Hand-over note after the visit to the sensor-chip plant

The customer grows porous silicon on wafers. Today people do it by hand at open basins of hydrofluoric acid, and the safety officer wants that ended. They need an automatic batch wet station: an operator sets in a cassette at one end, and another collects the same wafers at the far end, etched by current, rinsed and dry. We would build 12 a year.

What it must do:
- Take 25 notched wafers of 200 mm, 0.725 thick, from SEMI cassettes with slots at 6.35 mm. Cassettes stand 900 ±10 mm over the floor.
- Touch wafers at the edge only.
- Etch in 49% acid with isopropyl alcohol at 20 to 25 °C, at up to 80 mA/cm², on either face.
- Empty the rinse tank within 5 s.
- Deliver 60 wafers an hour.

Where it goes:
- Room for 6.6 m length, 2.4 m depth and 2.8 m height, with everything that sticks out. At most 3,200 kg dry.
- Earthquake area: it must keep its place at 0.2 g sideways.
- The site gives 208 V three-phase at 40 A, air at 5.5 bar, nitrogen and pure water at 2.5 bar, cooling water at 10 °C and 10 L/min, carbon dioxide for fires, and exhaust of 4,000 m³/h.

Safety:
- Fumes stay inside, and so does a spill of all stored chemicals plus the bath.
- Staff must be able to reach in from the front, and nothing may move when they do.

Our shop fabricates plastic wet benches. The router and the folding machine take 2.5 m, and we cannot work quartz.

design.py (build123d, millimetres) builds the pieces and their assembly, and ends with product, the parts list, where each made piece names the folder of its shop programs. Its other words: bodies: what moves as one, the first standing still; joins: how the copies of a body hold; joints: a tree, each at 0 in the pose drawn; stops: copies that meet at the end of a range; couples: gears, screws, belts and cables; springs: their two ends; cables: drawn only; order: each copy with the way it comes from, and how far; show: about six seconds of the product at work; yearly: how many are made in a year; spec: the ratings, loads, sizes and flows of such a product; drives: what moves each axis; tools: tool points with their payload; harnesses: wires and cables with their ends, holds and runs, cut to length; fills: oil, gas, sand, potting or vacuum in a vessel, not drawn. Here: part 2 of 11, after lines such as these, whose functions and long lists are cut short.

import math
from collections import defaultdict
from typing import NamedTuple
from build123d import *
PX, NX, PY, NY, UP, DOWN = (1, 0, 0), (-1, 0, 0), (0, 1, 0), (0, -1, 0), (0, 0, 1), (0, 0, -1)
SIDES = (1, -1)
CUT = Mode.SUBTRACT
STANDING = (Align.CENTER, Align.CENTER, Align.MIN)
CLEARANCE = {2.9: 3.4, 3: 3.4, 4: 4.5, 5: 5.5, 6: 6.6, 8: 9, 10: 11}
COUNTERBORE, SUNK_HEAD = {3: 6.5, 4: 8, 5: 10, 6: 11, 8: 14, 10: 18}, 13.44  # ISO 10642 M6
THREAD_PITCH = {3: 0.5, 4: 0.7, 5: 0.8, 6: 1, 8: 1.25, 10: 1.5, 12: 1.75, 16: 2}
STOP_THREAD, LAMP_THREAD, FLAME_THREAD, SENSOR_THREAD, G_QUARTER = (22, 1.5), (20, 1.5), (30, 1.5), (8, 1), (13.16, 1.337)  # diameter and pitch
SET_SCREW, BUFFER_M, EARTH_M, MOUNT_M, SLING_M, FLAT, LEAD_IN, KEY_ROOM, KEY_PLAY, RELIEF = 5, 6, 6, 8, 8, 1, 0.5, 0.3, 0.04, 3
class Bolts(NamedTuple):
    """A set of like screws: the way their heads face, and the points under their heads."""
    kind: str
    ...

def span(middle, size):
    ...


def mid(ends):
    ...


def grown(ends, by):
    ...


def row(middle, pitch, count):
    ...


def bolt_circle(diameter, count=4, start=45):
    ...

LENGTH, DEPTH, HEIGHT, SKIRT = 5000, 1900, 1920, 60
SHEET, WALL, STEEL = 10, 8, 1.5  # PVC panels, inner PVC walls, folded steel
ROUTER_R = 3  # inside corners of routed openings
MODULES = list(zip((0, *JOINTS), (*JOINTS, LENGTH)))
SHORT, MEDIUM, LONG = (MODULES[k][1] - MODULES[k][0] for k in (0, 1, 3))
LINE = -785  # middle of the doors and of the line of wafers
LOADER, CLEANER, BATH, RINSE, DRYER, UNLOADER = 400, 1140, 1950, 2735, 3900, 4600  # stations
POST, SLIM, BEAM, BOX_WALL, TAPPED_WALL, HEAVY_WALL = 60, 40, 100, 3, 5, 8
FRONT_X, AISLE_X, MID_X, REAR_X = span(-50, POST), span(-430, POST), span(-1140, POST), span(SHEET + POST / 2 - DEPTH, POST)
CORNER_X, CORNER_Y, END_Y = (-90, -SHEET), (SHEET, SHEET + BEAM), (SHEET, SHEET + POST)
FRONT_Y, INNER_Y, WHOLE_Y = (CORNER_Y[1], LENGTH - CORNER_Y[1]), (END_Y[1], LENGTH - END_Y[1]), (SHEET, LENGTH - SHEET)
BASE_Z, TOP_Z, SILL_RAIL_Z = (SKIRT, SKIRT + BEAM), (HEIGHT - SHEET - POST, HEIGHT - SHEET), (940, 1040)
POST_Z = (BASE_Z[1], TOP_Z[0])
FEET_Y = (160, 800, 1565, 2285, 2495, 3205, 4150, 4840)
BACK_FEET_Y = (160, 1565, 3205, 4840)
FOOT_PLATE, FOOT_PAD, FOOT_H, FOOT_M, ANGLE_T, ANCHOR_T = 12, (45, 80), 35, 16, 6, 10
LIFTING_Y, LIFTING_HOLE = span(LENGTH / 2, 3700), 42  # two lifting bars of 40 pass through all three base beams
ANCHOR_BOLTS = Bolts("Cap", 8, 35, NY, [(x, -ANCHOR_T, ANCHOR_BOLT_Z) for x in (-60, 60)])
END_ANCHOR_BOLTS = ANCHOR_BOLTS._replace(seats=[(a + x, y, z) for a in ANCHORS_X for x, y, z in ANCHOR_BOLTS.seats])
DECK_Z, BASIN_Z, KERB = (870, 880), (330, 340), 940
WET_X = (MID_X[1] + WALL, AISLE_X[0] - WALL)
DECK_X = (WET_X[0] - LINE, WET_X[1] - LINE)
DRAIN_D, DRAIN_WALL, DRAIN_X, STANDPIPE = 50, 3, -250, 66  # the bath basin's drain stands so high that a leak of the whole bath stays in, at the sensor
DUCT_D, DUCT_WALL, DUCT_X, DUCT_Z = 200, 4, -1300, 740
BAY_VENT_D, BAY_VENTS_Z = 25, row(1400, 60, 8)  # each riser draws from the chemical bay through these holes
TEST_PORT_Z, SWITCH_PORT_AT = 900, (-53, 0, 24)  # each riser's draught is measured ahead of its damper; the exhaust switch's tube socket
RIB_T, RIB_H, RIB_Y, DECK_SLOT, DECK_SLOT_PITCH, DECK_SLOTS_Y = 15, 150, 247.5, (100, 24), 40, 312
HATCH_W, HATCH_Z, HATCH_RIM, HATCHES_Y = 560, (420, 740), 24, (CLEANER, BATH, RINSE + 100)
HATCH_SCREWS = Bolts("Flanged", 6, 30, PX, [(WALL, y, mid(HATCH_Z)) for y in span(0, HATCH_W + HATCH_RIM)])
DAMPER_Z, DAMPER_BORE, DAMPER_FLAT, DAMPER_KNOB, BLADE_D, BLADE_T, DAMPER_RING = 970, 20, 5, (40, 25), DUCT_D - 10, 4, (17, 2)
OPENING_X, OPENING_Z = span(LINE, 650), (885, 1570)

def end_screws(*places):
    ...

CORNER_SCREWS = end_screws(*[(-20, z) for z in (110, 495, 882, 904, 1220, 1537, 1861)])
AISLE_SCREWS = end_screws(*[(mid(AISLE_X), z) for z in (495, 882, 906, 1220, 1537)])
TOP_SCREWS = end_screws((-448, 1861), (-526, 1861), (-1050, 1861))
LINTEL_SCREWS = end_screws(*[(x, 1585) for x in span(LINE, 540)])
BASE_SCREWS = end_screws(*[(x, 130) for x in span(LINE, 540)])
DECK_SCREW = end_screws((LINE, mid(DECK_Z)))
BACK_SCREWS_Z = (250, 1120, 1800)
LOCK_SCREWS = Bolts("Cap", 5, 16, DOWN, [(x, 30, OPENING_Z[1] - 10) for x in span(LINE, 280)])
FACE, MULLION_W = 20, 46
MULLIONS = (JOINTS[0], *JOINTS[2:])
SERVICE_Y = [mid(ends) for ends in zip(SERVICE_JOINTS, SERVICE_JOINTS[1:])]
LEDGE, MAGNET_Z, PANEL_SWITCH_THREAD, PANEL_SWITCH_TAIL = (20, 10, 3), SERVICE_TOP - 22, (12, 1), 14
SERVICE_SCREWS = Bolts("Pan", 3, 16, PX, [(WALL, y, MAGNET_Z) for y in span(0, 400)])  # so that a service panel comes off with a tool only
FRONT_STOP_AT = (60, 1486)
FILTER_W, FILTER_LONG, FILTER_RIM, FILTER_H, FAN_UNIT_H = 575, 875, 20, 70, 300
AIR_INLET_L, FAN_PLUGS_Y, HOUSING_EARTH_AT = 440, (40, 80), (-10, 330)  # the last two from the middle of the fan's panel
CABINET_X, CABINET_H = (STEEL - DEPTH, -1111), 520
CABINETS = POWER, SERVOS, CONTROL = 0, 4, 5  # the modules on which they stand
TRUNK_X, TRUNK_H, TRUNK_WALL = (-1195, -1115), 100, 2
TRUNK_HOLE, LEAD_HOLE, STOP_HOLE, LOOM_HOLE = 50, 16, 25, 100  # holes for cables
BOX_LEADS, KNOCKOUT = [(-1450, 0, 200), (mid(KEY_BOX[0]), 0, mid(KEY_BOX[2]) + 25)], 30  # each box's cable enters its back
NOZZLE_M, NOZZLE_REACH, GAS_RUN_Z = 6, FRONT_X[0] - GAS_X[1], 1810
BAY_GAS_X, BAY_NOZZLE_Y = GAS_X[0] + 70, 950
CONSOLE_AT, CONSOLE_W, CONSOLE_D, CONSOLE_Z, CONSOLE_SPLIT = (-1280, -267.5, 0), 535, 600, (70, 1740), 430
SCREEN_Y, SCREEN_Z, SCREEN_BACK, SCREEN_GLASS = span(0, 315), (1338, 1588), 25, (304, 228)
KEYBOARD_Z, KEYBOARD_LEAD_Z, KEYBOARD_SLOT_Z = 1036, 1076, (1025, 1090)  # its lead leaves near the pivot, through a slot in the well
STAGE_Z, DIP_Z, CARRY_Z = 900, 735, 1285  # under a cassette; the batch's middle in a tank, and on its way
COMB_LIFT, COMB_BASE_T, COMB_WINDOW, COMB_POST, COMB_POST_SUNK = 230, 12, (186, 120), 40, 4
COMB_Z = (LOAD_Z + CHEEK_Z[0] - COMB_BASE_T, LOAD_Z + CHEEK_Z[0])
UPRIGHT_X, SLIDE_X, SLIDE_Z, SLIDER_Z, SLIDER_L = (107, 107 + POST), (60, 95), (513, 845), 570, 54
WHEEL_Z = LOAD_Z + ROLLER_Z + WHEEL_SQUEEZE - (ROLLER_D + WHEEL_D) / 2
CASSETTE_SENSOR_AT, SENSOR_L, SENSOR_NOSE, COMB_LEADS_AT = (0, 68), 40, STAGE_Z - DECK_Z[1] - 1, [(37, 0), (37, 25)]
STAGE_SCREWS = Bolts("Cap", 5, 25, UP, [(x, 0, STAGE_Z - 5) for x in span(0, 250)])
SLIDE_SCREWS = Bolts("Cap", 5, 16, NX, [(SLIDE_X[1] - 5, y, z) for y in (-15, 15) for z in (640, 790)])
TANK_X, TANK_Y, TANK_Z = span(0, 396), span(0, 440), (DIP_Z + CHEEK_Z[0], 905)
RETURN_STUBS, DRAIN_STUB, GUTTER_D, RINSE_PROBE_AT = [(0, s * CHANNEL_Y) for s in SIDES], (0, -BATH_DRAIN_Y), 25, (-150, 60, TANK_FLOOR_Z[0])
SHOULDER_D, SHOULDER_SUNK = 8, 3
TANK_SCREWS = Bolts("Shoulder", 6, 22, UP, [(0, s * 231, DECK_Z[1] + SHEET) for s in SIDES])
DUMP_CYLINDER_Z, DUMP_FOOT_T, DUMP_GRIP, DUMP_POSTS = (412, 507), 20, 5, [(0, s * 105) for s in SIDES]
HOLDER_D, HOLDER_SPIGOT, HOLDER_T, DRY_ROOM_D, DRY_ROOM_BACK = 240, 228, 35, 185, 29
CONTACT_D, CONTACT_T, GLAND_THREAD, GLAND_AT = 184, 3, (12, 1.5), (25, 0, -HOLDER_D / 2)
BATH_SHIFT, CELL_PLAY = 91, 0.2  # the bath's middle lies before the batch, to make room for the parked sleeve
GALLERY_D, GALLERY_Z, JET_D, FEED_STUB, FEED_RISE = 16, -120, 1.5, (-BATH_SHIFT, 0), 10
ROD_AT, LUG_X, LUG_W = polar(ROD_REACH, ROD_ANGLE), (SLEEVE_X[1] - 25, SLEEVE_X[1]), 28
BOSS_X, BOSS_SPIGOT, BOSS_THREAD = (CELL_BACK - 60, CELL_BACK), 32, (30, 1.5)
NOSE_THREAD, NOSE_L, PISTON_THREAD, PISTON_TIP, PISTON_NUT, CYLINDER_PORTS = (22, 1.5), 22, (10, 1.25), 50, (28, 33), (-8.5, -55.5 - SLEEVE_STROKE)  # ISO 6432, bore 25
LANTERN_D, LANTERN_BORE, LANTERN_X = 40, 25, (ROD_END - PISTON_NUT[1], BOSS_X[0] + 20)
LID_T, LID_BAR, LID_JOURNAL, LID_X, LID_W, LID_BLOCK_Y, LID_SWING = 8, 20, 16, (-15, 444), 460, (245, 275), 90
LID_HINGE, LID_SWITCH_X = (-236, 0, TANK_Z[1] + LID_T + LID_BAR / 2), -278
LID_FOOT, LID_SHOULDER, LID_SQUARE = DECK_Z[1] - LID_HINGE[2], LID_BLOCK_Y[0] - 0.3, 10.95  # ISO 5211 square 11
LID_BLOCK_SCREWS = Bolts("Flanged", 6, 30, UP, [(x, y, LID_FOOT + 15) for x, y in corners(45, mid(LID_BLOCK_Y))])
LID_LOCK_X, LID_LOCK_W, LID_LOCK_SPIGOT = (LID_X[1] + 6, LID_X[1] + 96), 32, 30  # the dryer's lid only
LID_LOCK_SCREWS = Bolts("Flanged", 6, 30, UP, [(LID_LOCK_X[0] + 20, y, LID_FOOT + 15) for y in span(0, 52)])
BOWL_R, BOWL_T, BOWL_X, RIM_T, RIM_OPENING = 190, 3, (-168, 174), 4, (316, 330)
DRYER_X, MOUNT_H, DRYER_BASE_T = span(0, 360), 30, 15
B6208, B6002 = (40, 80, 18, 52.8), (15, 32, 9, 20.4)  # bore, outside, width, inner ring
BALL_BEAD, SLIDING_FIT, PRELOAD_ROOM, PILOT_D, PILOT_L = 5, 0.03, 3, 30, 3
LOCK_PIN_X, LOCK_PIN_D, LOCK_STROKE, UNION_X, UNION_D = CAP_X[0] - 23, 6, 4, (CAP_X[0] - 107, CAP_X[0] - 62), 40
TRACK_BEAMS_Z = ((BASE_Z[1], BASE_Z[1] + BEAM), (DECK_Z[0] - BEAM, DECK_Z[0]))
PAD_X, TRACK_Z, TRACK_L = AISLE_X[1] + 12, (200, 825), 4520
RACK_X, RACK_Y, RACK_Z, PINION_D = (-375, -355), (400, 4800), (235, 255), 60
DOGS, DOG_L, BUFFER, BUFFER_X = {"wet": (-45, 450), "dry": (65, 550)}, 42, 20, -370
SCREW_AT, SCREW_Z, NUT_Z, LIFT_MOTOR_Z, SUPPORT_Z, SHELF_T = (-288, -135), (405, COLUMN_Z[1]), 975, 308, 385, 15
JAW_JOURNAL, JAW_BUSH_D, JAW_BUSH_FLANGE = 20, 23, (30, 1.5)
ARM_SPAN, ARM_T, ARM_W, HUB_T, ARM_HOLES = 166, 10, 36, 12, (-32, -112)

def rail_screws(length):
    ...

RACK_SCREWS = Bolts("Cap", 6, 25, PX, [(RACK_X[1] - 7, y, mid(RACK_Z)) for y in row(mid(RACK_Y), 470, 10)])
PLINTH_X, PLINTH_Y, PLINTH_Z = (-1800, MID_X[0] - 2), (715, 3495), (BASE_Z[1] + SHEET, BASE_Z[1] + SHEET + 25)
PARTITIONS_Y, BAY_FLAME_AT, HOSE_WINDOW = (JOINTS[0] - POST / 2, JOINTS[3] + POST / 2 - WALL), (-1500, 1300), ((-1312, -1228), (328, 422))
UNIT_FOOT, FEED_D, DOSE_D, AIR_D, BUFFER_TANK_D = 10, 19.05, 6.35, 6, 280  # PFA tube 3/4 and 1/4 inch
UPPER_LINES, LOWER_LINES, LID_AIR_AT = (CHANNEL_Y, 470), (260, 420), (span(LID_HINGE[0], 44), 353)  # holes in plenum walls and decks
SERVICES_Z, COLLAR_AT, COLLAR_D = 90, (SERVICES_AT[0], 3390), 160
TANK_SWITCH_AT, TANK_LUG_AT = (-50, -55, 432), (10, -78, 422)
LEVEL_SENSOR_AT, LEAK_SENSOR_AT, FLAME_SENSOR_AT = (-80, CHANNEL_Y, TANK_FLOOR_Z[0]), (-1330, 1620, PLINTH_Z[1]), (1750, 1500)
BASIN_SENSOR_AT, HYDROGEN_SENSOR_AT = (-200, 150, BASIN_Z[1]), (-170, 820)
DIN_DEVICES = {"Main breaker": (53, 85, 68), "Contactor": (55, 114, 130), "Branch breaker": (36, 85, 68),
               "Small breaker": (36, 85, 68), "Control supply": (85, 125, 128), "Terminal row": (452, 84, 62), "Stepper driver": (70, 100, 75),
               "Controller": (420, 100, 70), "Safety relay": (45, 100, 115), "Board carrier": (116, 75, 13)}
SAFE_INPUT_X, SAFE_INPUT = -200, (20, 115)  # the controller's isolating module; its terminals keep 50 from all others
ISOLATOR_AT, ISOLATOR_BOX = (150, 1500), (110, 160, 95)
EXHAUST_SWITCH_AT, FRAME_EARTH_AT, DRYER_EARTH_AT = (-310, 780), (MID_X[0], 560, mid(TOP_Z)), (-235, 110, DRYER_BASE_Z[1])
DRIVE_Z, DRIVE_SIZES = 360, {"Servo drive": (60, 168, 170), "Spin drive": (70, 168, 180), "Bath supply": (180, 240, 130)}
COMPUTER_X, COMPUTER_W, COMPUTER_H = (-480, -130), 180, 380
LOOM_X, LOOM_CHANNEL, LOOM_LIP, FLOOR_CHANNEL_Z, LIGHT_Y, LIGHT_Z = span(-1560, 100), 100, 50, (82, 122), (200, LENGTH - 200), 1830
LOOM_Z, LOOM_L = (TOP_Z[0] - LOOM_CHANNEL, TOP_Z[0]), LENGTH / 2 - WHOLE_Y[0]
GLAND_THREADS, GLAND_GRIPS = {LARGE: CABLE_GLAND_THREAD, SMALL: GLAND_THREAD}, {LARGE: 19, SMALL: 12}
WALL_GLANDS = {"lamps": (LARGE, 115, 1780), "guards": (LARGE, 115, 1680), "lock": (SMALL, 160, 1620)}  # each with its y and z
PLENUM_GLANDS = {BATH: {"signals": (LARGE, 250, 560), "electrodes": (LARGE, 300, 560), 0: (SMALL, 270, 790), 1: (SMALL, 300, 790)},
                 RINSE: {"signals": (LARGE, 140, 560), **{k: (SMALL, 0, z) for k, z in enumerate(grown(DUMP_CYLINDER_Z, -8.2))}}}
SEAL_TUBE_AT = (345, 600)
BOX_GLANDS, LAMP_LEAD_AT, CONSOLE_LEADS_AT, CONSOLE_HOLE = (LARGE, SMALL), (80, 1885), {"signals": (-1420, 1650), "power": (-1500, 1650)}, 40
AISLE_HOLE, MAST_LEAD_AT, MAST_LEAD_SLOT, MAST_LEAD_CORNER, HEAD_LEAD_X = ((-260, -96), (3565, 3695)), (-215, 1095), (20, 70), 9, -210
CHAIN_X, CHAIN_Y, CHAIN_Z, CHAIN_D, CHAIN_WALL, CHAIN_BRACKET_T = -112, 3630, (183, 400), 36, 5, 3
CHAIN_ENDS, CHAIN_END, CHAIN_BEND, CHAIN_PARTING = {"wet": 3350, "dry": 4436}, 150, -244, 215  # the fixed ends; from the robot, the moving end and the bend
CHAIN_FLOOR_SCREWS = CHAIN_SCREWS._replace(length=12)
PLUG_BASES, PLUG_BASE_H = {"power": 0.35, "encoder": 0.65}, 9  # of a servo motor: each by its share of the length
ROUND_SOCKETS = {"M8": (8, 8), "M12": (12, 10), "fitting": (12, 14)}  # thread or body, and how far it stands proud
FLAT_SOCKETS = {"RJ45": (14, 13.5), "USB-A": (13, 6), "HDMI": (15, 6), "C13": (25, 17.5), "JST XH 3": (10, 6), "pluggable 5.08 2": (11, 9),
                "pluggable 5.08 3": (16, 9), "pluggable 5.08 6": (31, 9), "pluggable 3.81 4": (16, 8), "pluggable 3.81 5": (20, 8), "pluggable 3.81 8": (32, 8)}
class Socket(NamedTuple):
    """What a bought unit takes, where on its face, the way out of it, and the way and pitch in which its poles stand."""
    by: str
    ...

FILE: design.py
def servo_sockets(square, length, gearbox=0):
    return {way: Socket(by, (0, square / 2 + PLUG_BASE_H, -gearbox - share * length), PY, flush=True) for (way, share), by in zip(PLUG_BASES.items(), ("M17 6", "M12 4"))}


def drive_sockets(name, *motors):
    """Mains and control under it; the motion bus and the motors on its front."""
    high, deep = DRIVE_SIZES[name][1:]
    foot = 13 - high / 2
    return {"mains": Socket("pluggable 5.08 3", (-12, foot, 62), NY, PX), "control": Socket("pluggable 3.81 5", (12, foot, 62), NY, PX), **bus_sockets(deep),
            **{f"{motor} {way}": Socket(by, (x, foot + 14 + 24 * n, deep), UP, PX) for n, motor in enumerate(motors)
               for way, by, x in (("power", "pluggable 5.08 6", -11), ("encoder", "pluggable 3.81 4", 19))}}


def bus_sockets(deep, y=0):
    return {way: Socket("RJ45", (x, y, deep), UP, PX) for way, x in zip(("bus in", "bus out"), span(0, 24))}


BUTTON_BACK, JAW_LEADS_Y, AIR_NODE = 35, -56, ((-76, -50), (-60, 10), (0, 70))
SOCKETS = {
    "Spin motor": servo_sockets(80, 112),
    "Lift motor": servo_sockets(60, 136),
    "Travel motor": servo_sockets(60, 136, 98),
    "Jaw motor": {way: Socket("M8 4", (-21, 0, z), NX) for way, z in (("motor", -95), ("feedback", -72))},
    "Comb slide": {"plug": Socket("M12 8", (SLIDE_X[1] - 47.5, 0, SLIDE_Z[0] - 63), NX)},
    "Notch motor": {"plug": Socket("lead", (*COMB_LEADS_AT[0], WHEEL_Z - 12.5), DOWN)},
    "Wafer counter": {"plug": Socket("lead", (*COMB_LEADS_AT[1], COMB_Z[1]), DOWN)},
    "Cassette sensor": {"plug": Socket("M8 3", (0, 0, SENSOR_NOSE - SENSOR_L + 8), DOWN)},
    "Level sensor": {"plug": Socket("lead", (0, 0, -30), DOWN)},
    "Resistivity probe": {"plug": Socket("lead", (0, 0, -40), DOWN)},
    "Temperature probe": {"plug": Socket("lead", (0, 0, -40), DOWN)},
    "Leak sensor": {"plug": Socket("lead", (0, 0, 12), UP)},
    "Flame sensor": {"plug": Socket("M12 4", (0, 0, 70), UP)},
    "Hydrogen sensor": {"plug": Socket("M12 4", (0, 0, 70), UP)},
    "Exhaust switch": {"plug": Socket("M12 4", (0, 0, 64), UP)},
    "Sleeve cylinder": {"plug": Socket("M8 3", (23, 0, mid(CYLINDER_PORTS)), PX), **{k: Socket("fitting", (15, 0, z), PX) for k, z in enumerate(CYLINDER_PORTS)}},
    "Dump cylinder": {k: Socket("fitting", (-32.75, 0, z), NX) for k, z in enumerate(grown(DUMP_CYLINDER_Z, -8.2))},
    "Lid actuator": {"plug": Socket("M8 3", (LID_SWITCH_X - LID_HINGE[0], LID_BLOCK_Y[1] + 20, 32.5), UP),
                     **{k: Socket("fitting", (x, LID_BLOCK_Y[1] + 20, 32.5), UP) for k, x in enumerate(span(0, 24))}},
    "Lid lock": {way: Socket(by, (mid(LID_LOCK_X), y, LID_FOOT - SHEET), DOWN) for way, by, y in zip(("air", "plug"), ("fitting", "M8 3"), span(0, 16))},
    "Vane union": {"plug": Socket("M8 3", (UNION_X[0] + 8, UNION_D / 2, 0), PY),
                   **{k: Socket("fitting", (x, -UNION_D / 2, 0), NY) for k, x in enumerate(span(mid(UNION_X), 14))}},
    "Ioniser": {"plug": Socket("M8 3", (17, 0, 40), PX)},
    "Gas heater": {"plug": Socket("M12 power 3", (-60, 40, 50), PY)},
    "Air terminal": {way: Socket(by, (mid(AIR_NODE[0]), y, AIR_NODE[2][1]), UP) for way, by, y in zip(("power", "bus"), ("M12 4", "M12 5"), span(mid(AIR_NODE[1]), 36))},
    "Metering pump": {"plug": Socket("lead", (42, 28, 125), UP)},
    "Buffer tank": {"plug": Socket("M12 4", TANK_SWITCH_AT, UP)},
    "Solvent tank": {"plug": Socket("M12 4", TANK_SWITCH_AT, UP)},
    "Bath cooler": {"plug": Socket("M12 4", (0, -185, 155), UP)},
    "Work light": {"plug": Socket("M8 3", (7, LIGHT_Y[0] + 30, -10), DOWN)},
    "Door lock": {"plug": Socket("M12 8", (0, 44, 1545), PY)},
    "Stop button body": {"plug": Socket("lead", (0, 0, -45), DOWN)},
    "Green button": {"plug": Socket("ferrule", (0, 0, -BUTTON_BACK), DOWN, PY, 3)},
    "Dark button": {"plug": Socket("ferrule", (0, 0, -BUTTON_BACK), DOWN, PY, 6)},
    "Lamp pole": {"plug": Socket("lead", (0, 0, -15), DOWN)},
    "Beacon base": {"plug": Socket("lead", (0, 0, -15), DOWN)},
    "Station panel": {"in": Socket("M12 5", (-25, 35, 0), NX), "out": Socket("M12 5", (-25, -35, 0), NX), "buttons": Socket("JST XH 3", (-25, 70, 35), NX, PY)},
    "Pane switch": {way: Socket("M8 4", (-14, y, 25), NX) for way, y in zip(("out", "in"), span(0, 40))},
    "Panel switch": {way: Socket("M8 3", (0, s * 12, PANEL_SWITCH_TAIL + 6), (0, s, 0)) for way, s in zip(("in", "out"), SIDES)},
    "Fan controller": {way: Socket("pluggable 5.08 3", (-25, y, 25), UP, PY) for way, y in zip(("fan", "mains"), FAN_PLUGS_Y)},
    "Fan filter unit": {"plug": Socket("lead", (FILTER_W / 2, 120, 240), PX)},
    "Long fan filter unit": {"plug": Socket("lead", (FILTER_W / 2, 340, 240), PX)},
    "Fire panel": {"plug": Socket("ferrule", (BOX_LEADS[0][0], -KNOCKOUT, BOX_LEADS[0][2]), PY, PX, 2.5)},
    "Release box": {"plug": Socket("ferrule", (BOX_LEADS[1][0], -KNOCKOUT, BOX_LEADS[1][2]), PY, PX, 5)},
    "Cabinet fan": {"plug": Socket("spade 2.8", (0, 58, -105), DOWN, PX, 7)},
    "Isolator": {way: Socket("screw", (x, ISOLATOR_BOX[1] / 2 + 20, -ISOLATOR_BOX[2] / 2), PY, PX, 8) for way, x in zip(("in", "out"), span(0, ISOLATOR_BOX[0] / 2))},
    "Servo drive": drive_sockets("Servo drive", "travel", "lift"),
    "Spin drive": drive_sockets("Spin drive", "spin"),
    "Bath supply": {"mains": Socket("ferrule", (-57, 13 - DRIVE_SIZES["Bath supply"][1] / 2, 62), NY, PX, 6), **bus_sockets(DRIVE_SIZES["Bath supply"][2]),
                    "out": Socket("ferrule", (0, 13 - DRIVE_SIZES["Bath supply"][1] / 2, 110), NY, PX, 15)},
    "Stepper driver": {"supply": Socket("pluggable 5.08 2", (0, DIN_DEVICES["Stepper driver"][1] / 2, 30), PY, PX), **bus_sockets(DIN_DEVICES["Stepper driver"][2], 15),
                       **{k: Socket("pluggable 3.81 8", (x, -15, DIN_DEVICES["Stepper driver"][2]), UP, PX) for k, x in enumerate(span(0, 34))}},
    "Controller": {"motion bus": Socket("RJ45", (180, 0, DIN_DEVICES["Controller"][2]), UP, PX), "network": Socket("RJ45", (150, 0, DIN_DEVICES["Controller"][2]), UP, PX),
                   "safe input": Socket("ferrule", (SAFE_INPUT_X, -39, SAFE_INPUT[1]), UP, PX, 6)},
    "Computer": {way: Socket(by, (COMPUTER_X[0], y, 120), NX, UP) for way, by, y in
                 zip(("screen", "keyboard", "keypad", "network", "mains"), ("HDMI", "USB-A", "USB-A", "RJ45", "C13"), row(0, 30, 5))},
    "Monitor": {way: Socket(by, (-SCREEN_BACK - 45, y, SCREEN_Z[0] + 50), NX, PY) for way, by, y in (("screen", "HDMI", -100), ("supply", "pluggable 5.08 2", 100))},
    "Keypad": {"plug": Socket("lead", (0, 0, 0), NX)},
    "Keyboard": {"plug": Socket("lead", (0, 0, KEYBOARD_LEAD_Z - KEYBOARD_Z), NX)},
    "Strobe": {"plug": Socket("ferrule", (0, 0, 0), NX, PY, 5)},
    "Pull station": {"plug": Socket("ferrule", (0, 0, 0), NX, PY, 5)},
    "Key switch": {"plug": Socket("solder", (0, 0, -30), DOWN, PY, 6)},
    "Toggle switch": {"plug": Socket("solder", (0, 0, -12), DOWN, PX, 5)},
    "Pendant socket": {"plug": Socket("solder", (-14, 0, 0), NX, UP, 5)},
}


# ================================================================ features
def facing(origin, way, across=None):
    """A place whose z points along way, and whose x points along across."""
    return Location(Plane(origin=origin, x_dir=across, z_dir=way))


def back(way):
    return tuple(-v for v in way)


def block(x, y, z, mode=Mode.ADD):
    with Locations((min(x), min(y), min(z))):
        Box(abs(x[1] - x[0]), abs(y[1] - y[0]), abs(z[1] - z[0]), align=Align.MIN, mode=mode)


def section_plane(x, y, z, axis):
    """The plane across a box's axis at its low end, with the box's sizes in that plane and along the axis."""
    along, u, v = {"X": (x, y, z), "Y": (y, z, x), "Z": (z, x, y)}[axis]
    origin = [min(ends) if name == axis else mid(ends) for name, ends in zip("XYZ", (x, y, z))]
    way, across = {"X": (PX, PY), "Y": (PY, UP), "Z": (UP, PX)}[axis]
    return Plane(origin, across, way), abs(u[1] - u[0]), abs(v[1] - v[0]), abs(along[1] - along[0])


def rounded(x, y, z, axis, radius, mode=Mode.ADD):
    plane, u, v, length = section_plane(x, y, z, axis)
    with BuildSketch(plane) as outline:
        RectangleRounded(u, v, radius)
    extrude(outline.sketch, amount=length, mode=mode)


def pocket(x, y, z, axis, radius=ROUTER_R):
    rounded(x, y, z, axis, radius, CUT)


def box_section(x, y, z, axis, wall=BOX_WALL):
    plane, u, v, length = section_plane(x, y, z, axis)
    with BuildSketch(plane) as outline:
        RectangleRounded(u, v, 2 * wall)
        RectangleRounded(u - 2 * wall, v - 2 * wall, wall, mode=CUT)
    extrude(outline.sketch, amount=length)


def prism(plane, points, length, radius=0, mode=Mode.ADD):
    with BuildSketch(plane) as outline:
        Polygon(*points, align=None)
        if radius:
            fillet(outline.vertices(), radius)
    extrude(outline.sketch, amount=length, dir=plane.z_dir, mode=mode)


def rod(d, length, way=UP, *starts, mode=Mode.ADD):
    with Locations(*[facing(start, way) for start in starts or [(0, 0, 0)]]):
        Cylinder(d / 2, length, align=STANDING, mode=mode)


def bore(d, length, way=UP, *starts):
    rod(d, length, way, *starts, mode=CUT)


def lead_in(d, way, *mouths, size=LEAD_IN):
    """Chamfers the mouths of holes that go in along way."""
    with Locations(*[facing(mouth, way) for mouth in mouths]):
        Cone(d / 2 + size, d / 2, size, align=STANDING, mode=CUT)


def turned(profile, axis=Axis.Z):
    """Revolves (radius, height) about z, or (x, radius) about x."""
    with BuildSketch(Plane.XZ) as half:
        Polygon(*profile, align=None)
    revolve(half.sketch, axis)


def threaded_stub(d, shoulder, tip):
    """The (radius, height) of a thread from its shoulder to its tip: relief, thread and chamfer."""
    way, pitch = math.copysign(1, tip - shoulder), THREAD_PITCH[d]
    root, relief = round(d / 2 - 0.7 * pitch, 1), shoulder + RELIEF * way
    return [(root, shoulder), (root, relief), (d / 2, relief), (d / 2, tip - way * (d / 2 - root)), (root, tip), (0, tip)]


def hexagon(flats, z, mode=Mode.ADD):
    with BuildSketch(Plane.XY.offset(z[0])) as outline:
        RegularPolygon(flats / 2, 6, major_radius=False)
    extrude(outline.sketch, amount=z[1] - z[0], mode=mode)


def drilled(*sets, sunk=0):
    """Clearance holes, with counterbores that rise by sunk over the heads' seats."""
    for bolts in sets:
        bore(CLEARANCE[bolts.d], bolts.length, back(bolts.out), *bolts.seats)
        if sunk:
            bore(COUNTERBORE[bolts.d] + 4 * (bolts.kind == "Flanged"), sunk, bolts.out, *bolts.seats)


def tapped(*sets):
    """Threads at the major diameter, or pilot holes for tapping screws."""
    for bolts in sets:
        bore(2.3 if bolts.kind == "Tapping" else bolts.d, bolts.length + math.ceil(3.5 * THREAD_PITCH.get(bolts.d, 0.5)), back(bolts.out), *bolts.seats)


def shifted(bolts, by):
    return bolts._replace(seats=[tuple(a + b for a, b in zip(seat, by)) for seat in bolts.seats])


def folded(plane, path, length, thick=STEEL, radius=1):
    """Sheet folded along its middle line; radius: that inside the bends, in thicknesses."""
    points = [Vector(*p) for p in path]
    ways = [(b - a).normalized() for a, b in zip(points, points[1:])]
    lefts = [Vector(-w.Y, w.X) * (thick / 2) for w in ways]
    shifts = [lefts[0], *(a + b for a, b in zip(lefts, lefts[1:])), lefts[-1]]
    with BuildSketch(plane) as outline:
        Polygon(*[p - s for p, s in zip(points, shifts)], *[p + s for p, s in zip(points, shifts)][::-1], align=None)
        for k in range(1, len(points) - 1):
            inward = shifts[k] * ways[k - 1].cross(ways[k]).Z
            fillet(outline.vertices().sort_by_distance(points[k] + inward)[0], radius * thick)
            fillet(outline.vertices().sort_by_distance(points[k] - inward)[0], (radius + 1) * thick)
    extrude(outline.sketch, amount=length, dir=plane.z_dir)


def bent_tube(d, wall, points, radius):
    with BuildLine() as path:
        FilletPolyline(*points, radius=radius)
    with BuildSketch(Plane(origin=points[0], z_dir=Vector(points[1]) - Vector(points[0]))) as ring:
        Circle(d / 2)
        Circle(d / 2 - wall, mode=CUT)
    sweep(ring.sketch, path.line)


def sockets(name):
    """A bought unit's round sockets and push-in fittings stand proud of it. Of each socket only the mouth is drawn."""
    for socket in SOCKETS[name].values():
        if socket.by in FLAT_SOCKETS:
            with Locations(facing(socket.at, back(socket.out), socket.row)):
                Box(*FLAT_SOCKETS[socket.by], 1.5, align=STANDING, mode=CUT)
        elif socket.by.split()[0] in ROUND_SOCKETS:
            d, proud = ROUND_SOCKETS[socket.by.split()[0]]
            rod(d, proud + 2, back(socket.out), socket.mouth)
            bore(AIR_D if socket.by == "fitting" else d - 3, 2, back(socket.out), socket.mouth)


def gland_holes(glands):
    for kind, y, z in glands.values():
        bore(GLAND_THREADS[kind][0], WALL, PX, (0, y, z))


def flat(x, y, z):
    """A plain plate or bar."""
    with BuildPart() as plate:
        block(x, y, z)
    return plate.part


def pipe(d, wall, length):
    with BuildPart() as tube:
        rod(d, length)
        bore(d - 2 * wall, length)
    return tube.part


def other_hand(piece):
    with BuildPart() as image:
        add(piece)
        mirror(about=Plane.XZ, mode=Mode.REPLACE)
    return image.part


# ================================================================ standard parts
def screw(kind, d, length):
    """Origin under the head, the shank along -z."""
    head, high = {"Cap": (1.5 * d + 1, d), "PVDF": (1.5 * d + 1, d), "Shoulder": (2 * d + 1, d), "Button": (1.9 * d, 0.55 * d), "Flanged": (2.25 * d, 0.55 * d),
                  "Pan": ({3: 5.6, 4: 8}.get(d), 0.78 * d), "Tapping": (5.5, 2.4)}[kind]
    crown = [(head / 2, 0.9 * high), (head / 2 - 0.1 * high, high)] if high == d else [(head / 2, 0.35 * high), (0.3 * head, high)]
    with BuildPart() as part:
        turned([(0, -length), (d / 2, -length), (d / 2, 0), (head / 2, 0), *crown, (0, high)])
        if kind in ("Pan", "Tapping"):
            block(span(0, 0.9 * d), span(0, 0.2 * d), (0.4 * high, high), CUT)
            block(span(0, 0.2 * d), span(0, 0.9 * d), (0.4 * high, high), CUT)
        else:
            hexagon({3: 2.5, 5: 4, 6: 5, 8: 6, 10: 8}[d] - (kind in ("Button", "Flanged")), (0.45 * high, high), CUT)
    return part.part


def nut(d, flats, high):
    with BuildPart() as part:
        hexagon(flats, (0, high))
        bore(d, high)
    return part.part


def make_set_screw():
    with BuildPart() as part:
        rod(5, 8, DOWN)
        hexagon(2.5, (-3, 0), CUT)
    return part.part


def make_mount_nut():
    with BuildPart() as part:  # DIN 6923 M8
        add(nut(MOUNT_M, 13, 8))
        turned([(MOUNT_M / 2, 0), (17.9 / 2, 0), (17.9 / 2, 1.2), (6, 2.5), (MOUNT_M / 2, 2.5)])
    return part.part


def inner_ring(size):
    return pipe(size[3], (size[3] - size[0]) / 2, size[2])


def outer_ring(size):
    return pipe(size[1], (size[1] - size[3]) / 2 - 0.05, size[2])


def ball_track(ring, bead, mode):
    """The row of balls is drawn as one bead on the inner ring."""
    with BuildPart() as part:
        add(ring)
        with Locations((0, 0, B6208[2] / 2)):
            Torus(B6208[3] / 2, bead / 2, mode=mode)
    return part.part


def make_spindle_bearing_inner():
    return ball_track(inner_ring(B6208), BALL_BEAD, Mode.ADD)


def make_spindle_bearing_outer():
    return ball_track(outer_ring(B6208), BALL_BEAD + 0.1, CUT)


def make_jaw_bush():
    """The back of its flange lies on z = 0."""
    with BuildPart() as bush:
        (flange, thick), inside, outside = JAW_BUSH_FLANGE, JAW_JOURNAL / 2 + 0.03, JAW_BUSH_D / 2 + 0.03
        turned([(inside, -thick), (flange / 2, -thick), (flange / 2, 0), (outside, 0), (outside, 12.5), (outside - LEAD_IN, 13), (inside, 13)])
    return bush.part


def make_screw_bearing_inner():
    return inner_ring(B6002)


def make_screw_bearing_outer():
    return outer_ring(B6002)


def machine_foot(under):
    """Sold with its lock nut, which is run up to under."""
    with BuildPart() as foot:
        turned([(0, 0), (40, 0), (40, 5), (14, 22), (9, 22), (9, 26), (FOOT_M / 2, 26), (FOOT_M / 2, FOOT_H + 80), (0, FOOT_H + 80)])
        hexagon(24, (26, FOOT_H))
        hexagon(24, (under - 8, under))
    return foot.part


def make_levelling_foot():
    return machine_foot(SKIRT - FOOT_PLATE)


def make_console_foot():
    return machine_foot(CONSOLE_Z[0])


def snap_bush(hole, grip):
    """Lines a cable's hole; its flange lies on z = 0, and its barb catches behind the wall."""
    with BuildPart() as bush:
        r, inside = hole / 2 - 0.1, hole / 2 - 1.3
        turned([(inside, 0.5), (inside + 1, 1.5), (r + 2, 1.5), (r + 2, 0), (r, 0), (r, -grip - 0.2), (r + 0.5, -grip - 0.2), (r - 0.3, -grip - 3), (inside, -grip - 3)])
    return bush.part


def make_trunk_bush():
    return snap_bush(TRUNK_HOLE, TRUNK_WALL)


def make_buffer():
    with BuildPart() as buffer:
        rod(20, BUFFER)
        rod(6, 10, DOWN)
    return buffer.part


def servo_case(square, circle, hole, spigot, shaft, length, threads=0):
    """The flange's face on z = 0, the body below it, the plugs toward +y. threads: the depth of its holes, if they are tapped."""
    with BuildPart() as case:
        block(span(0, square), span(0, square), (0.3 * square - length, 0))
        chamfer(case.edges().filter_by(Axis.Z), 0.06 * square)
        rod(square - 4, length, DOWN)
        rod(spigot, 3)
        if not threads:
            bore(2 * hole, length, DOWN, *[(x, y, -8) for x, y in bolt_circle(circle)])
        bore(hole, threads or 8, DOWN, *[(x, y, 0) for x, y in bolt_circle(circle)])
        for share in PLUG_BASES.values():
            block(span(0, 18), (0, square / 2 + PLUG_BASE_H), span(-share * length, 12))
        bore(shaft + 0.2, 3 + 0.8 * length, DOWN, (0, 0, 3))
    return case.part


def key_top(d, key):
    """How far a parallel key reaches from its shaft's axis."""
    return d / 2 + 0.4 * key


def motor_shaft(d, length, inside, key=0):
    """Its parallel key, if it has one, stands toward +y."""
    with BuildPart() as shaft:
        rod(d, length + inside, UP, (0, 0, -inside))
        chamfer(shaft.edges().sort_by(Axis.Z)[-1], 0.5)
        if key:
            block(span(0, key), (0, key_top(d, key)), span(0.58 * length, 0.6 * length))
            bore(key, 2 * key, DOWN, (0, 0, length))
    return shaft.part


def keyway(d, key, z):
    block(span(0, key + KEY_PLAY), (0, key_top(d, key) + KEY_ROOM), z, CUT)


def make_button_screw_m5x20():
    return screw("Button", 5, 20)


def make_shoulder_screw_m6x22():
    with BuildPart() as part:
        add(screw("Shoulder", 6, 22))
        rod(SHOULDER_D - 0.02, ARM_T + SHOULDER_SUNK, DOWN)
    return part.part


def make_cap_screw_m5x16():
    return screw("Cap", 5, 16)


def make_cap_screw_m5x25():
    return screw("Cap", 5, 25)


def make_cap_screw_m6x25():
    return screw("Cap", 6, 25)


def make_cap_screw_m8x16():
    return screw("Cap", 8, 16)


def make_cap_screw_m8x25():
    return screw("Cap", 8, 25)


def make_cap_screw_m8x35():
    return screw("Cap", 8, 35)


def make_countersunk_screw_m6x25():
    with BuildPart() as part:
        turned([(0, -25), (3, -25), (3, 3 - SUNK_HEAD / 2), (SUNK_HEAD / 2, 0), (0, 0)])
        hexagon(4, (-2.5, 0), CUT)
    return part.part


def make_flanged_screw_m6x30():
    return screw("Flanged", 6, 30)


def make_pvdf_screw_m10x25():
    return screw("PVDF", 10, 25)


def make_pan_screw_m3x6():
    return screw("Pan", 3, 6)


def make_pan_screw_m3x8():
    return screw("Pan", 3, 8)


def make_pan_screw_m3x16():
    return screw("Pan", 3, 16)


def make_pan_screw_m4x8():
    return screw("Pan", 4, 8)


def make_pan_screw_m4x12():
    return screw("Pan", 4, 12)


def make_tapping_screw_2_9x6_5():
    return screw("Tapping", 2.9, 6.5)


# ================================================================ frame: one weldment
def member(x, y, z, axis, *screws, wall=TAPPED_WALL):
    with BuildPart() as tube:
        box_section(x, y, z, axis, wall if screws else BOX_WALL)
        tapped(*screws)
    return tube.part


def base_beam(y, feet, *screws):
    with BuildPart() as beam:
        wall = TAPPED_WALL if screws else BOX_WALL
        box_section(span(0, POST), y, BASE_Z, "Y", wall)
        bore(FOOT_M + 2, wall, UP, *[(0, at, SKIRT) for at in feet])
        bore(LIFTING_HOLE, POST, PX, *[(-POST / 2, at, mid(BASE_Z)) for at in LIFTING_Y])
        tapped(*screws)
    return beam.part


def rear_screws(length):
    return Bolts("Button", 5, 20, NX, [(-SHEET, y, mid(z)) for y in span(0, length - 240) for z in (BASE_Z, TOP_Z)])


def rear_threads():
    return [shifted(rear_screws(b - a), (-POST / 2, mid((a, b)), 0)) for a, b in MODULES]


def make_front_base_beam():
    return base_beam(FRONT_Y, FEET_Y)


def make_rear_base_beam():
    return base_beam(WHOLE_Y, BACK_FEET_Y, *rear_threads())


def make_base_bearer():
    return member((MID_X[1], FRONT_X[0]), span(0, POST), BASE_Z, "X")


def make_rear_bearer():
    return member((REAR_X[1], MID_X[0]), span(0, POST), BASE_Z, "X")


def end_member(z, *screws, wall=TAPPED_WALL):
    """Turned over, it serves the other end; the panels cover the holes that are left."""
    both = [bolts._replace(seats=[(x, y, at) for x, y, high in bolts.seats for at in (high, sum(z) - high)]) for bolts in screws]
    return member((MID_X[1], CORNER_X[0]), END_Y, z, "X", *both, wall=wall)

def make_end_bearer():
    return end_member(BASE_Z, BASE_SCREWS, END_ANCHOR_BOLTS, wall=HEAVY_WALL)


def make_loader_corner_post():
    with BuildPart() as post:
        box_section(CORNER_X, CORNER_Y, (SKIRT, TOP_Z[1]), "Z", TAPPED_WALL)
        tapped(CORNER_SCREWS)
        for d, at in ((LEAD_HOLE, LAMP_LEAD_AT), (STOP_HOLE, FRONT_STOP_AT)):  # the lamp's lead and the stop button go in at the front; their leads leave by glands
            bore(d, TAPPED_WALL, NX, (CORNER_X[1], *at))
            bore(GLAND_THREAD[0], TAPPED_WALL, PX, (CORNER_X[0], *at))
    return post.part


def make_unloader_corner_post():
    return other_hand(make_loader_corner_post())


def make_post():
    return member(span(0, POST), span(0, POST), POST_Z, "Z")


def make_end_post():
    """Tapped for the panels both behind and before the doors."""
    return member(span(0, POST), END_Y, POST_Z, "Z", end_screws(*[(0, z) for z in BACK_SCREWS_Z]), shifted(AISLE_SCREWS, (-mid(AISLE_X), 0, 0)))


def make_lintel():
    middle = (-LINE, 0, 0)
    return member(span(0, AISLE_X[0] - MID_X[1]), END_Y, (OPENING_Z[1], OPENING_Z[1] + POST), "X",
                  shifted(LINTEL_SCREWS, middle), shifted(LOCK_SCREWS, middle))


def make_lower_front_post():
    return member(FRONT_X, span(0, SLIM), (BASE_Z[1], SILL_RAIL_Z[0]), "Z")


def make_upper_front_post():
    return member(FRONT_X, span(0, SLIM), (SILL_RAIL_Z[1], TOP_Z[0]), "Z")


def make_sill_rail():
    with BuildPart() as rail:
        box_section(FRONT_X, FRONT_Y, SILL_RAIL_Z, "Y")
        bore(PANEL_SWITCH_THREAD[0], BOX_WALL, PX, *[(FRONT_X[0], y, MAGNET_Z) for y in SERVICE_Y])
        tapped(*[shifted(SERVICE_SCREWS, (-FACE, y, 0)) for y in SERVICE_Y])
        bore(PANEL_SWITCH_THREAD[0] + 6, BOX_WALL, NX, *[(FRONT_X[1], y, MAGNET_Z) for y in SERVICE_Y])  # keeps the steel off the switch's face
        bore(6, BEAM, UP, *[(mid(FRONT_X), y, SILL_RAIL_Z[0]) for y in MULLIONS])  # these vent the posts while they are welded
    return rail.part


def make_front_top_rail():
    with BuildPart() as rail:
        box_section(span(0, POST), FRONT_Y, TOP_Z, "Y", TAPPED_WALL)
        bore(NOZZLE_M, TAPPED_WALL, PX, (-POST / 2, BATH, mid(TOP_Z)))
    return rail.part


def make_middle_top_rail():
    with BuildPart() as rail:
        box_section(span(0, POST), WHOLE_Y, TOP_Z, "Y", TAPPED_WALL)
        bore(EARTH_M, TAPPED_WALL, PX, (-POST / 2, *FRAME_EARTH_AT[1:]))
        bore(NOZZLE_M, TAPPED_WALL, PX, (-POST / 2, BAY_NOZZLE_Y, mid(TOP_Z)))
        tapped(*[shifted(CABINET_FRONT_SCREW, (-mid(MID_X), mid(MODULES[k]), HEIGHT)) for k in CABINETS])
    return rail.part


def make_rear_top_rail():
    cabinets = [shifted(CABINET_SCREWS, (-mid(REAR_X), mid(MODULES[k]), HEIGHT)) for k in CABINETS]
    return member(span(0, POST), WHOLE_Y, TOP_Z, "Y", *rear_threads(), *cabinets)


def make_roof_bearer():
    return member((MID_X[1], FRONT_X[0]), span(0, POST), TOP_Z, "X")


def make_rear_roof_bearer():
    return member((REAR_X[1], MID_X[0]), span(0, POST), TOP_Z, "X")


def make_loom_channel():
    """Carries the cables along the service bay, in two lengths; they are laid in over its lip, from the side of the tanks."""
    with BuildPart() as channel:
        (rear, front), floor = grown(LOOM_X, -BOX_WALL / 2), LOOM_Z[0] + BOX_WALL / 2
        folded(Plane.XZ.offset(-LOOM_L), [(rear, LOOM_Z[1]), (rear, floor), (front, floor), (front, LOOM_Z[0] + LOOM_LIP)], LOOM_L, BOX_WALL)
    return channel.part


def make_floor_channel():
    """Carries the robots' cables across under the aisle."""
    with BuildPart() as channel:
        x, y = (MID_X[1], FRONT_X[0]), span(0, LOOM_CHANNEL)
        block(x, y, FLOOR_CHANNEL_Z)
        block(x, grown(y, -BOX_WALL), (FLOOR_CHANNEL_Z[0] + BOX_WALL, FLOOR_CHANNEL_Z[1]), CUT)
    return channel.part


def make_end_top_rail():
    return end_member(TOP_Z, TOP_SCREWS)


def make_track_beam():
    return member(AISLE_X, INNER_Y, (0, BEAM), "Y")


def make_track_strut():
    return member(AISLE_X, span(0, POST), (TRACK_BEAMS_Z[0][1], TRACK_BEAMS_Z[1][0]), "Z")


def make_rail_pad():
    """Welded on 3 too thick; both pads and the rack's are then faced, drilled and tapped in one setting of the finished frame."""
    with BuildPart() as pad:
        block(span(0, TRACK_L + 20), span(0, 40), (AISLE_X[1] - PAD_X, 0))
        tapped(rail_screws(TRACK_L))
    return pad.part


def make_rack_pad():
    with BuildPart() as pad:
        block((AISLE_X[1], RACK_X[0]), RACK_Y, RACK_Z)
        tapped(RACK_SCREWS)
    return pad.part


def make_travel_stop():
    with BuildPart() as stop:
        block((AISLE_X[1], BUFFER_X + 15), span(0, 20), span(0, 40))
        bore(BUFFER_M, 20, PY, (BUFFER_X, -10, 0))
    return stop.part


def make_comb_upright():
    return member(UPRIGHT_X, span(0, POST), (BASE_Z[1], DECK_Z[0]), "Z")


def make_slide_pad():
    with BuildPart() as pad:
        block((SLIDE_X[1], UPRIGHT_X[0]), span(0, 45), SLIDE_Z)
        tapped(SLIDE_SCREWS)
    return pad.part


def foot_bar(*feet):
    """Flat bar, tapped for a foot at each of these x."""
    with BuildPart() as bar:
        block(grown((min(feet), max(feet)), FOOT_PAD[0] / 2), span(0, FOOT_PAD[1]), (-FOOT_PLATE, 0))
        bore(FOOT_M, FOOT_PLATE, DOWN, *[(x, 0, 0) for x in feet])
    return bar.part


def make_foot_plate():
    return foot_bar(0)


def make_sole_bar():
    """Ties the three base beams together; the machine is moved in on skates under these."""
    return foot_bar(mid(FRONT_X), mid(MID_X), mid(REAR_X))


def make_panel_ledge():
    """Angle 20 x 10 x 3: the service panels stand in it, behind its lip."""
    with BuildPart() as ledge:
        wide, high, thick = LEDGE
        prism(Plane.XZ.offset(-FRONT_Y[1]), [(0, 0), (wide, 0), (wide, thick), (thick, thick), (thick, high), (0, high)], FRONT_Y[1] - FRONT_Y[0])
    return ledge.part


def make_floor_bracket():
    """Angle 100 x 60 x 6, welded under the front beam and bolted to the floor."""
    with BuildPart() as angle:
        prism(Plane.XZ.offset(-40), [(0, 0), (100, 0), (100, ANGLE_T), (ANGLE_T, ANGLE_T), (ANGLE_T, SKIRT), (0, SKIRT)], 80)
        bore(14, ANGLE_T, UP, (70, 0, 0))
    return angle.part


def make_anchor_angle():
    """Earthquake anchor, angle 100 x 50 x 10."""
    with BuildPart() as angle:
        prism(Plane.YZ.offset(-95), [(0, 0), (0, 100), (-ANCHOR_T, 100), (-ANCHOR_T, ANCHOR_T), (-50, ANCHOR_T), (-50, 0)], 190)
        drilled(ANCHOR_BOLTS)
        bore(14, ANCHOR_T, UP, (0, -30, 0))
    return angle.part


# ================================================================ deck and plenum: hot-gas welded PVC
def make_aisle_floor():
    with BuildPart() as floor:
        block((AISLE_X[1], CORNER_X[0]), (0, LENGTH / 2 - FRONT_Y[0]), (0, 5))
        pocket(AISLE_HOLE[0], [y - LENGTH / 2 for y in AISLE_HOLE[1]], (0, 5), "Z", 10)  # the robots' cables come up here
        pocket((SCREW_AT[0] - 35, SCREW_AT[0] + 110), span(1900, 100), (0, 5), "Z", 10)  # a lift motor is let down into this well to change it
        tapped(*[shifted(CHAIN_FLOOR_SCREWS, (CHAIN_X, y - LENGTH / 2, CHAIN_Z[0] - BASE_Z[1])) for y in CHAIN_ENDS.values()])
    return floor.part


def make_service_floor():
    with BuildPart() as floor:
        block((REAR_X[1], MID_X[0]), (LENGTH / 2, LENGTH - END_Y[1] + 5), (BASE_Z[1], PLINTH_Z[0]))
        bore(COLLAR_D - 2 * DUCT_WALL, SHEET, UP, (*COLLAR_AT, BASE_Z[1]))  # the site's lines come up here
    return floor.part


def hatched_wall(hatches):
    with BuildPart() as wall:
        block((-WALL, 0), (0, LENGTH / 2 - INNER_Y[0]), (BASE_Z[1], KERB))
        for y in hatches:
            pocket((-WALL, 0), span(y, HATCH_W), HATCH_Z, "X", 20)
            tapped(shifted(HATCH_SCREWS, (0, y, 0)))
    return wall.part


def make_aisle_wall():
    return hatched_wall([y - INNER_Y[0] for y in HATCHES_Y[:2]])


def make_far_aisle_wall():
    return hatched_wall([HATCHES_Y[2] - LENGTH / 2])


def make_plenum_hatch():
    """Opens on the unions, probes and valve under a tank. Its step fills the opening, and the draught draws inward through the joint."""
    with BuildPart() as hatch:
        rounded((0, WALL), span(0, HATCH_W + 2 * HATCH_RIM), grown(HATCH_Z, HATCH_RIM), "X", 20)
        rounded((-WALL / 2, 0), span(0, HATCH_W - 1), grown(HATCH_Z, -0.5), "X", 20)
        drilled(HATCH_SCREWS)
    return hatch.part


def make_deck_rib():
    """Carries a filled tank's flange from wall to wall."""
    return flat(DECK_X, span(0, RIB_T), (DECK_Z[0] - RIB_H, DECK_Z[0]))


def make_partition():
    """Shuts the chemical bay off from the modules under the electrical cabinets."""
    with BuildPart() as wall:
        block((REAR_X[1], MID_X[0]), (0, WALL), (PLINTH_Z[0], TOP_Z[0]))
        pocket((BAY_GAS_X - 10, LOOM_X[1] + 2), (0, WALL), span(TOP_Z[0], 2 * LOOM_CHANNEL + 4), "Y")
        bore(FLAME_THREAD[0], WALL, PY, (BAY_FLAME_AT[0], 0, BAY_FLAME_AT[1]))
        pocket(HOSE_WINDOW[0], (0, WALL), HOSE_WINDOW[1], "Y", 6)  # for the dryer's air and nitrogen; the bay draws its fresh air here
    return wall.part


def make_bulkhead():
    return flat(DECK_X, span(0, SHEET), (BASE_Z[1], DECK_Z[0]))


def about(station, module):
    return MODULES[module][0] - station, MODULES[module][1] - station


def plenum_wall(y, upper, tank=None):
    with BuildPart() as wall:
        block((0, WALL), y, (BASE_Z[1], DECK_Z[0]))
        bore(DUCT_D, WALL, PX, (0, 0, DUCT_Z))
        bore(upper, WALL, PX, *[(0, s * UPPER_LINES[0], UPPER_LINES[1]) for s in SIDES])
        bore(13, WALL, PX, *[(0, s * LOWER_LINES[0], LOWER_LINES[1]) for s in SIDES])
        gland_holes(PLENUM_GLANDS.get(tank, {}))
        if tank == BATH:
            bore(6.5, WALL, PX, (0, *SEAL_TUBE_AT))
    return wall.part


def make_cleaner_plenum_wall():
    return plenum_wall(about(CLEANER, 1), 13)


def make_bath_plenum_wall():
    with BuildPart() as wall:
        add(plenum_wall(about(BATH, 2), 20, BATH))
        bore(G_QUARTER[0], WALL, PX, (0, *EXHAUST_SWITCH_AT))
        bore(FLAME_THREAD[0], WALL, PX, (0, *HYDROGEN_SENSOR_AT))
        bore(20, WALL, PX, *[(0, y, LOWER_LINES[1]) for x, y in (DRAIN_STUB, FEED_STUB)])
        bore(LANTERN_D + 2, WALL, PX, (0, ROD_AT[0], DIP_Z + ROD_AT[1]))
    return wall.part


def make_rinse_plenum_wall():
    return plenum_wall(about(RINSE, 3), 13, RINSE)


def make_back_wall():
    with BuildPart() as wall:
        block((0, WALL), (INNER_Y[0], LENGTH / 2), (DECK_Z[0], TOP_Z[0]))
        gland_holes(WALL_GLANDS)
        bore(FLAME_THREAD[0], WALL, PX, (0, *FLAME_SENSOR_AT))
    return wall.part


def basin_floor(y):
    with BuildPart() as floor:
        block(DECK_X, grown(y, -SHEET / 2), BASIN_Z)
        bore(DRAIN_D, SHEET, UP, (DRAIN_X, 0, BASIN_Z[0]))
    return floor.part


def make_bath_basin():
    return basin_floor(about(BATH, 2))


def make_rinse_basin():
    return basin_floor(about(RINSE, 3))


def make_drain_pipe():
    return pipe(DRAIN_D, DRAIN_WALL, BASIN_Z[1] - SKIRT)


def make_drain_coupling():
    """Its upper nut grips the drain, which ends on z = 0; the lower one takes the site's waste line."""
    with BuildPart() as coupling:
        r = DRAIN_D / 2
        turned([(r, 45), (38, 45), (38, 18), (32, 18), (32, -22), (38, -22), (38, -49), (r, -49), (r, -4), (r - DRAIN_WALL, -4), (r - DRAIN_WALL, 0), (r, 0)])
    return coupling.part


def lid_holes(shift=0):
    tapped(shifted(shifted(LID_BLOCK_SCREWS, LID_HINGE), (shift, 0, 0)))
    bore(8, SHEET, UP, *[(shift + x, LID_AIR_AT[1], DECK_Z[0]) for x in (*LID_AIR_AT[0], LID_SWITCH_X)])


def tank_deck(y, shift=0, slots=row(0, DECK_SLOT_PITCH, 13), located=True):
    """Two shoulder screws set the tank's wafer slots in line with the jaws'; their holes are drilled last, from a jig that the robot holds."""
    with BuildPart() as deck:
        block(DECK_X, y, DECK_Z)
        pocket([shift + x for x in grown(TANK_X, 2)], grown(TANK_Y, 2), DECK_Z, "Z")
        with BuildSketch(Plane.XY.offset(DECK_Z[0])):  # fumes are drawn down through these slots
            with Locations(*[(x, s * DECK_SLOTS_Y) for x in slots for s in SIDES]):
                SlotOverall(*DECK_SLOT, rotation=90)
        extrude(amount=SHEET, mode=CUT)
        if located:
            screws = shifted(TANK_SCREWS, (shift, 0, 0))
            tapped(screws)
            bore(SHOULDER_D, SHEET + SHOULDER_SUNK + 0.5, DOWN, *screws.seats)
    return deck.part


def make_cleaner_deck():
    return tank_deck(about(CLEANER, 1), located=False)


def make_bath_deck():
    with BuildPart() as deck:
        add(tank_deck(about(BATH, 2), BATH_SHIFT, row(110, DECK_SLOT_PITCH, 9)))
        pocket((BOSS_X[0] - 2, DECK_X[1] + SHEET), span(0, HOLDER_D + 32), DECK_Z, "Z")  # the electrodes' holders pass here as the bath is hung
        lid_holes(BATH_SHIFT)
    return deck.part


def make_rinse_deck():
    return tank_deck(about(RINSE, 3))


def make_dryer_deck():
    with BuildPart() as deck:
        block(DECK_X, about(DRYER, 4), DECK_Z)
        pocket(grown(DRYER_X, 5), span(0, 2 * (BOWL_R + BOWL_T + 5)), DECK_Z, "Z")
        lid_holes()
        tapped(shifted(LID_LOCK_SCREWS, LID_HINGE))
        bore(LID_LOCK_SPIGOT, SHEET, UP, (LID_HINGE[0] + mid(LID_LOCK_X), 0, DECK_Z[0]))
    return deck.part


def make_end_deck():
    with BuildPart() as deck:
        block(DECK_X, (SHEET - LOADER, SHORT - LOADER), DECK_Z)
        pocket(span(0, COMB_WINDOW[0]), span(0, COMB_WINDOW[1]), DECK_Z, "Z")
        pocket(span(CASSETTE_SENSOR_AT[0], 24), span(0, 2 * CASSETTE_SENSOR_AT[1] + 24), DECK_Z, "Z")  # clears the sensor's nut
        tapped(STAGE_SCREWS, shifted(DECK_SCREW, (-LINE, -LOADER, 0)))
    return deck.part


def mitred_duct(length):
    """Pipe along z, square at 0 and mitred where its axis reaches length; the short side lies toward +x."""
    with BuildPart() as duct:
        rod(DUCT_D, length + DUCT_D)
        bore(DUCT_D - 2 * DUCT_WALL, length + DUCT_D)
        split(bisect_by=Plane(origin=(0, 0, length), z_dir=(1, 0, 1)), keep=Keep.BOTTOM)
    return duct.part


def make_exhaust_branch():
    return mitred_duct(WET_X[0] - DUCT_X)


def make_exhaust_riser():
    with BuildPart() as riser:
        add(mitred_duct(HEIGHT + CABINET_H - DUCT_Z))
        bore(DAMPER_BORE, DUCT_D + 2, PX, (-DUCT_D / 2 - 1, 0, HEIGHT + CABINET_H - DAMPER_Z))
        bore(BAY_VENT_D, DUCT_D / 2, NX, *[(0, 0, HEIGHT + CABINET_H - z) for z in BAY_VENTS_Z])
        bore(AIR_D, DUCT_D / 2, PY, (0, 0, HEIGHT + CABINET_H - TEST_PORT_Z))
    return riser.part


def make_damper_spindle():
    """Sets the draught of one tank; an O-ring in the duct's wall seals it and keeps the setting. The knob's flat shows how the blade stands."""
    with BuildPart() as spindle:
        r, knob, root = DAMPER_BORE / 2 - 0.1, DAMPER_KNOB[0] / 2, DAMPER_RING[0] / 2
        (shoulder, tip), (a, b) = span(0, DUCT_D + 0.4), span((DUCT_WALL - DUCT_D) / 2, 2.6)
        end = shoulder - DAMPER_KNOB[1]
        turned([(end, 0), (end, knob - 1), (end + 1, knob), (shoulder, knob), (shoulder, r), (a, r), (a, root), (b, root), (b, r),
                (tip - 1, r), (tip, r - 1), (tip, 0)], Axis.X)
        block(span(0, BLADE_D + 1), span(0, DAMPER_BORE), (DAMPER_FLAT, knob), CUT)
        block((end, shoulder - 5), span(0, 2 * knob), (knob - 5, knob), CUT)
    return spindle.part


def make_damper_blade():
    with BuildPart() as blade:
        rod(BLADE_D, BLADE_T)
    return blade.part


def make_damper_seal():
    return o_ring(*DAMPER_RING)
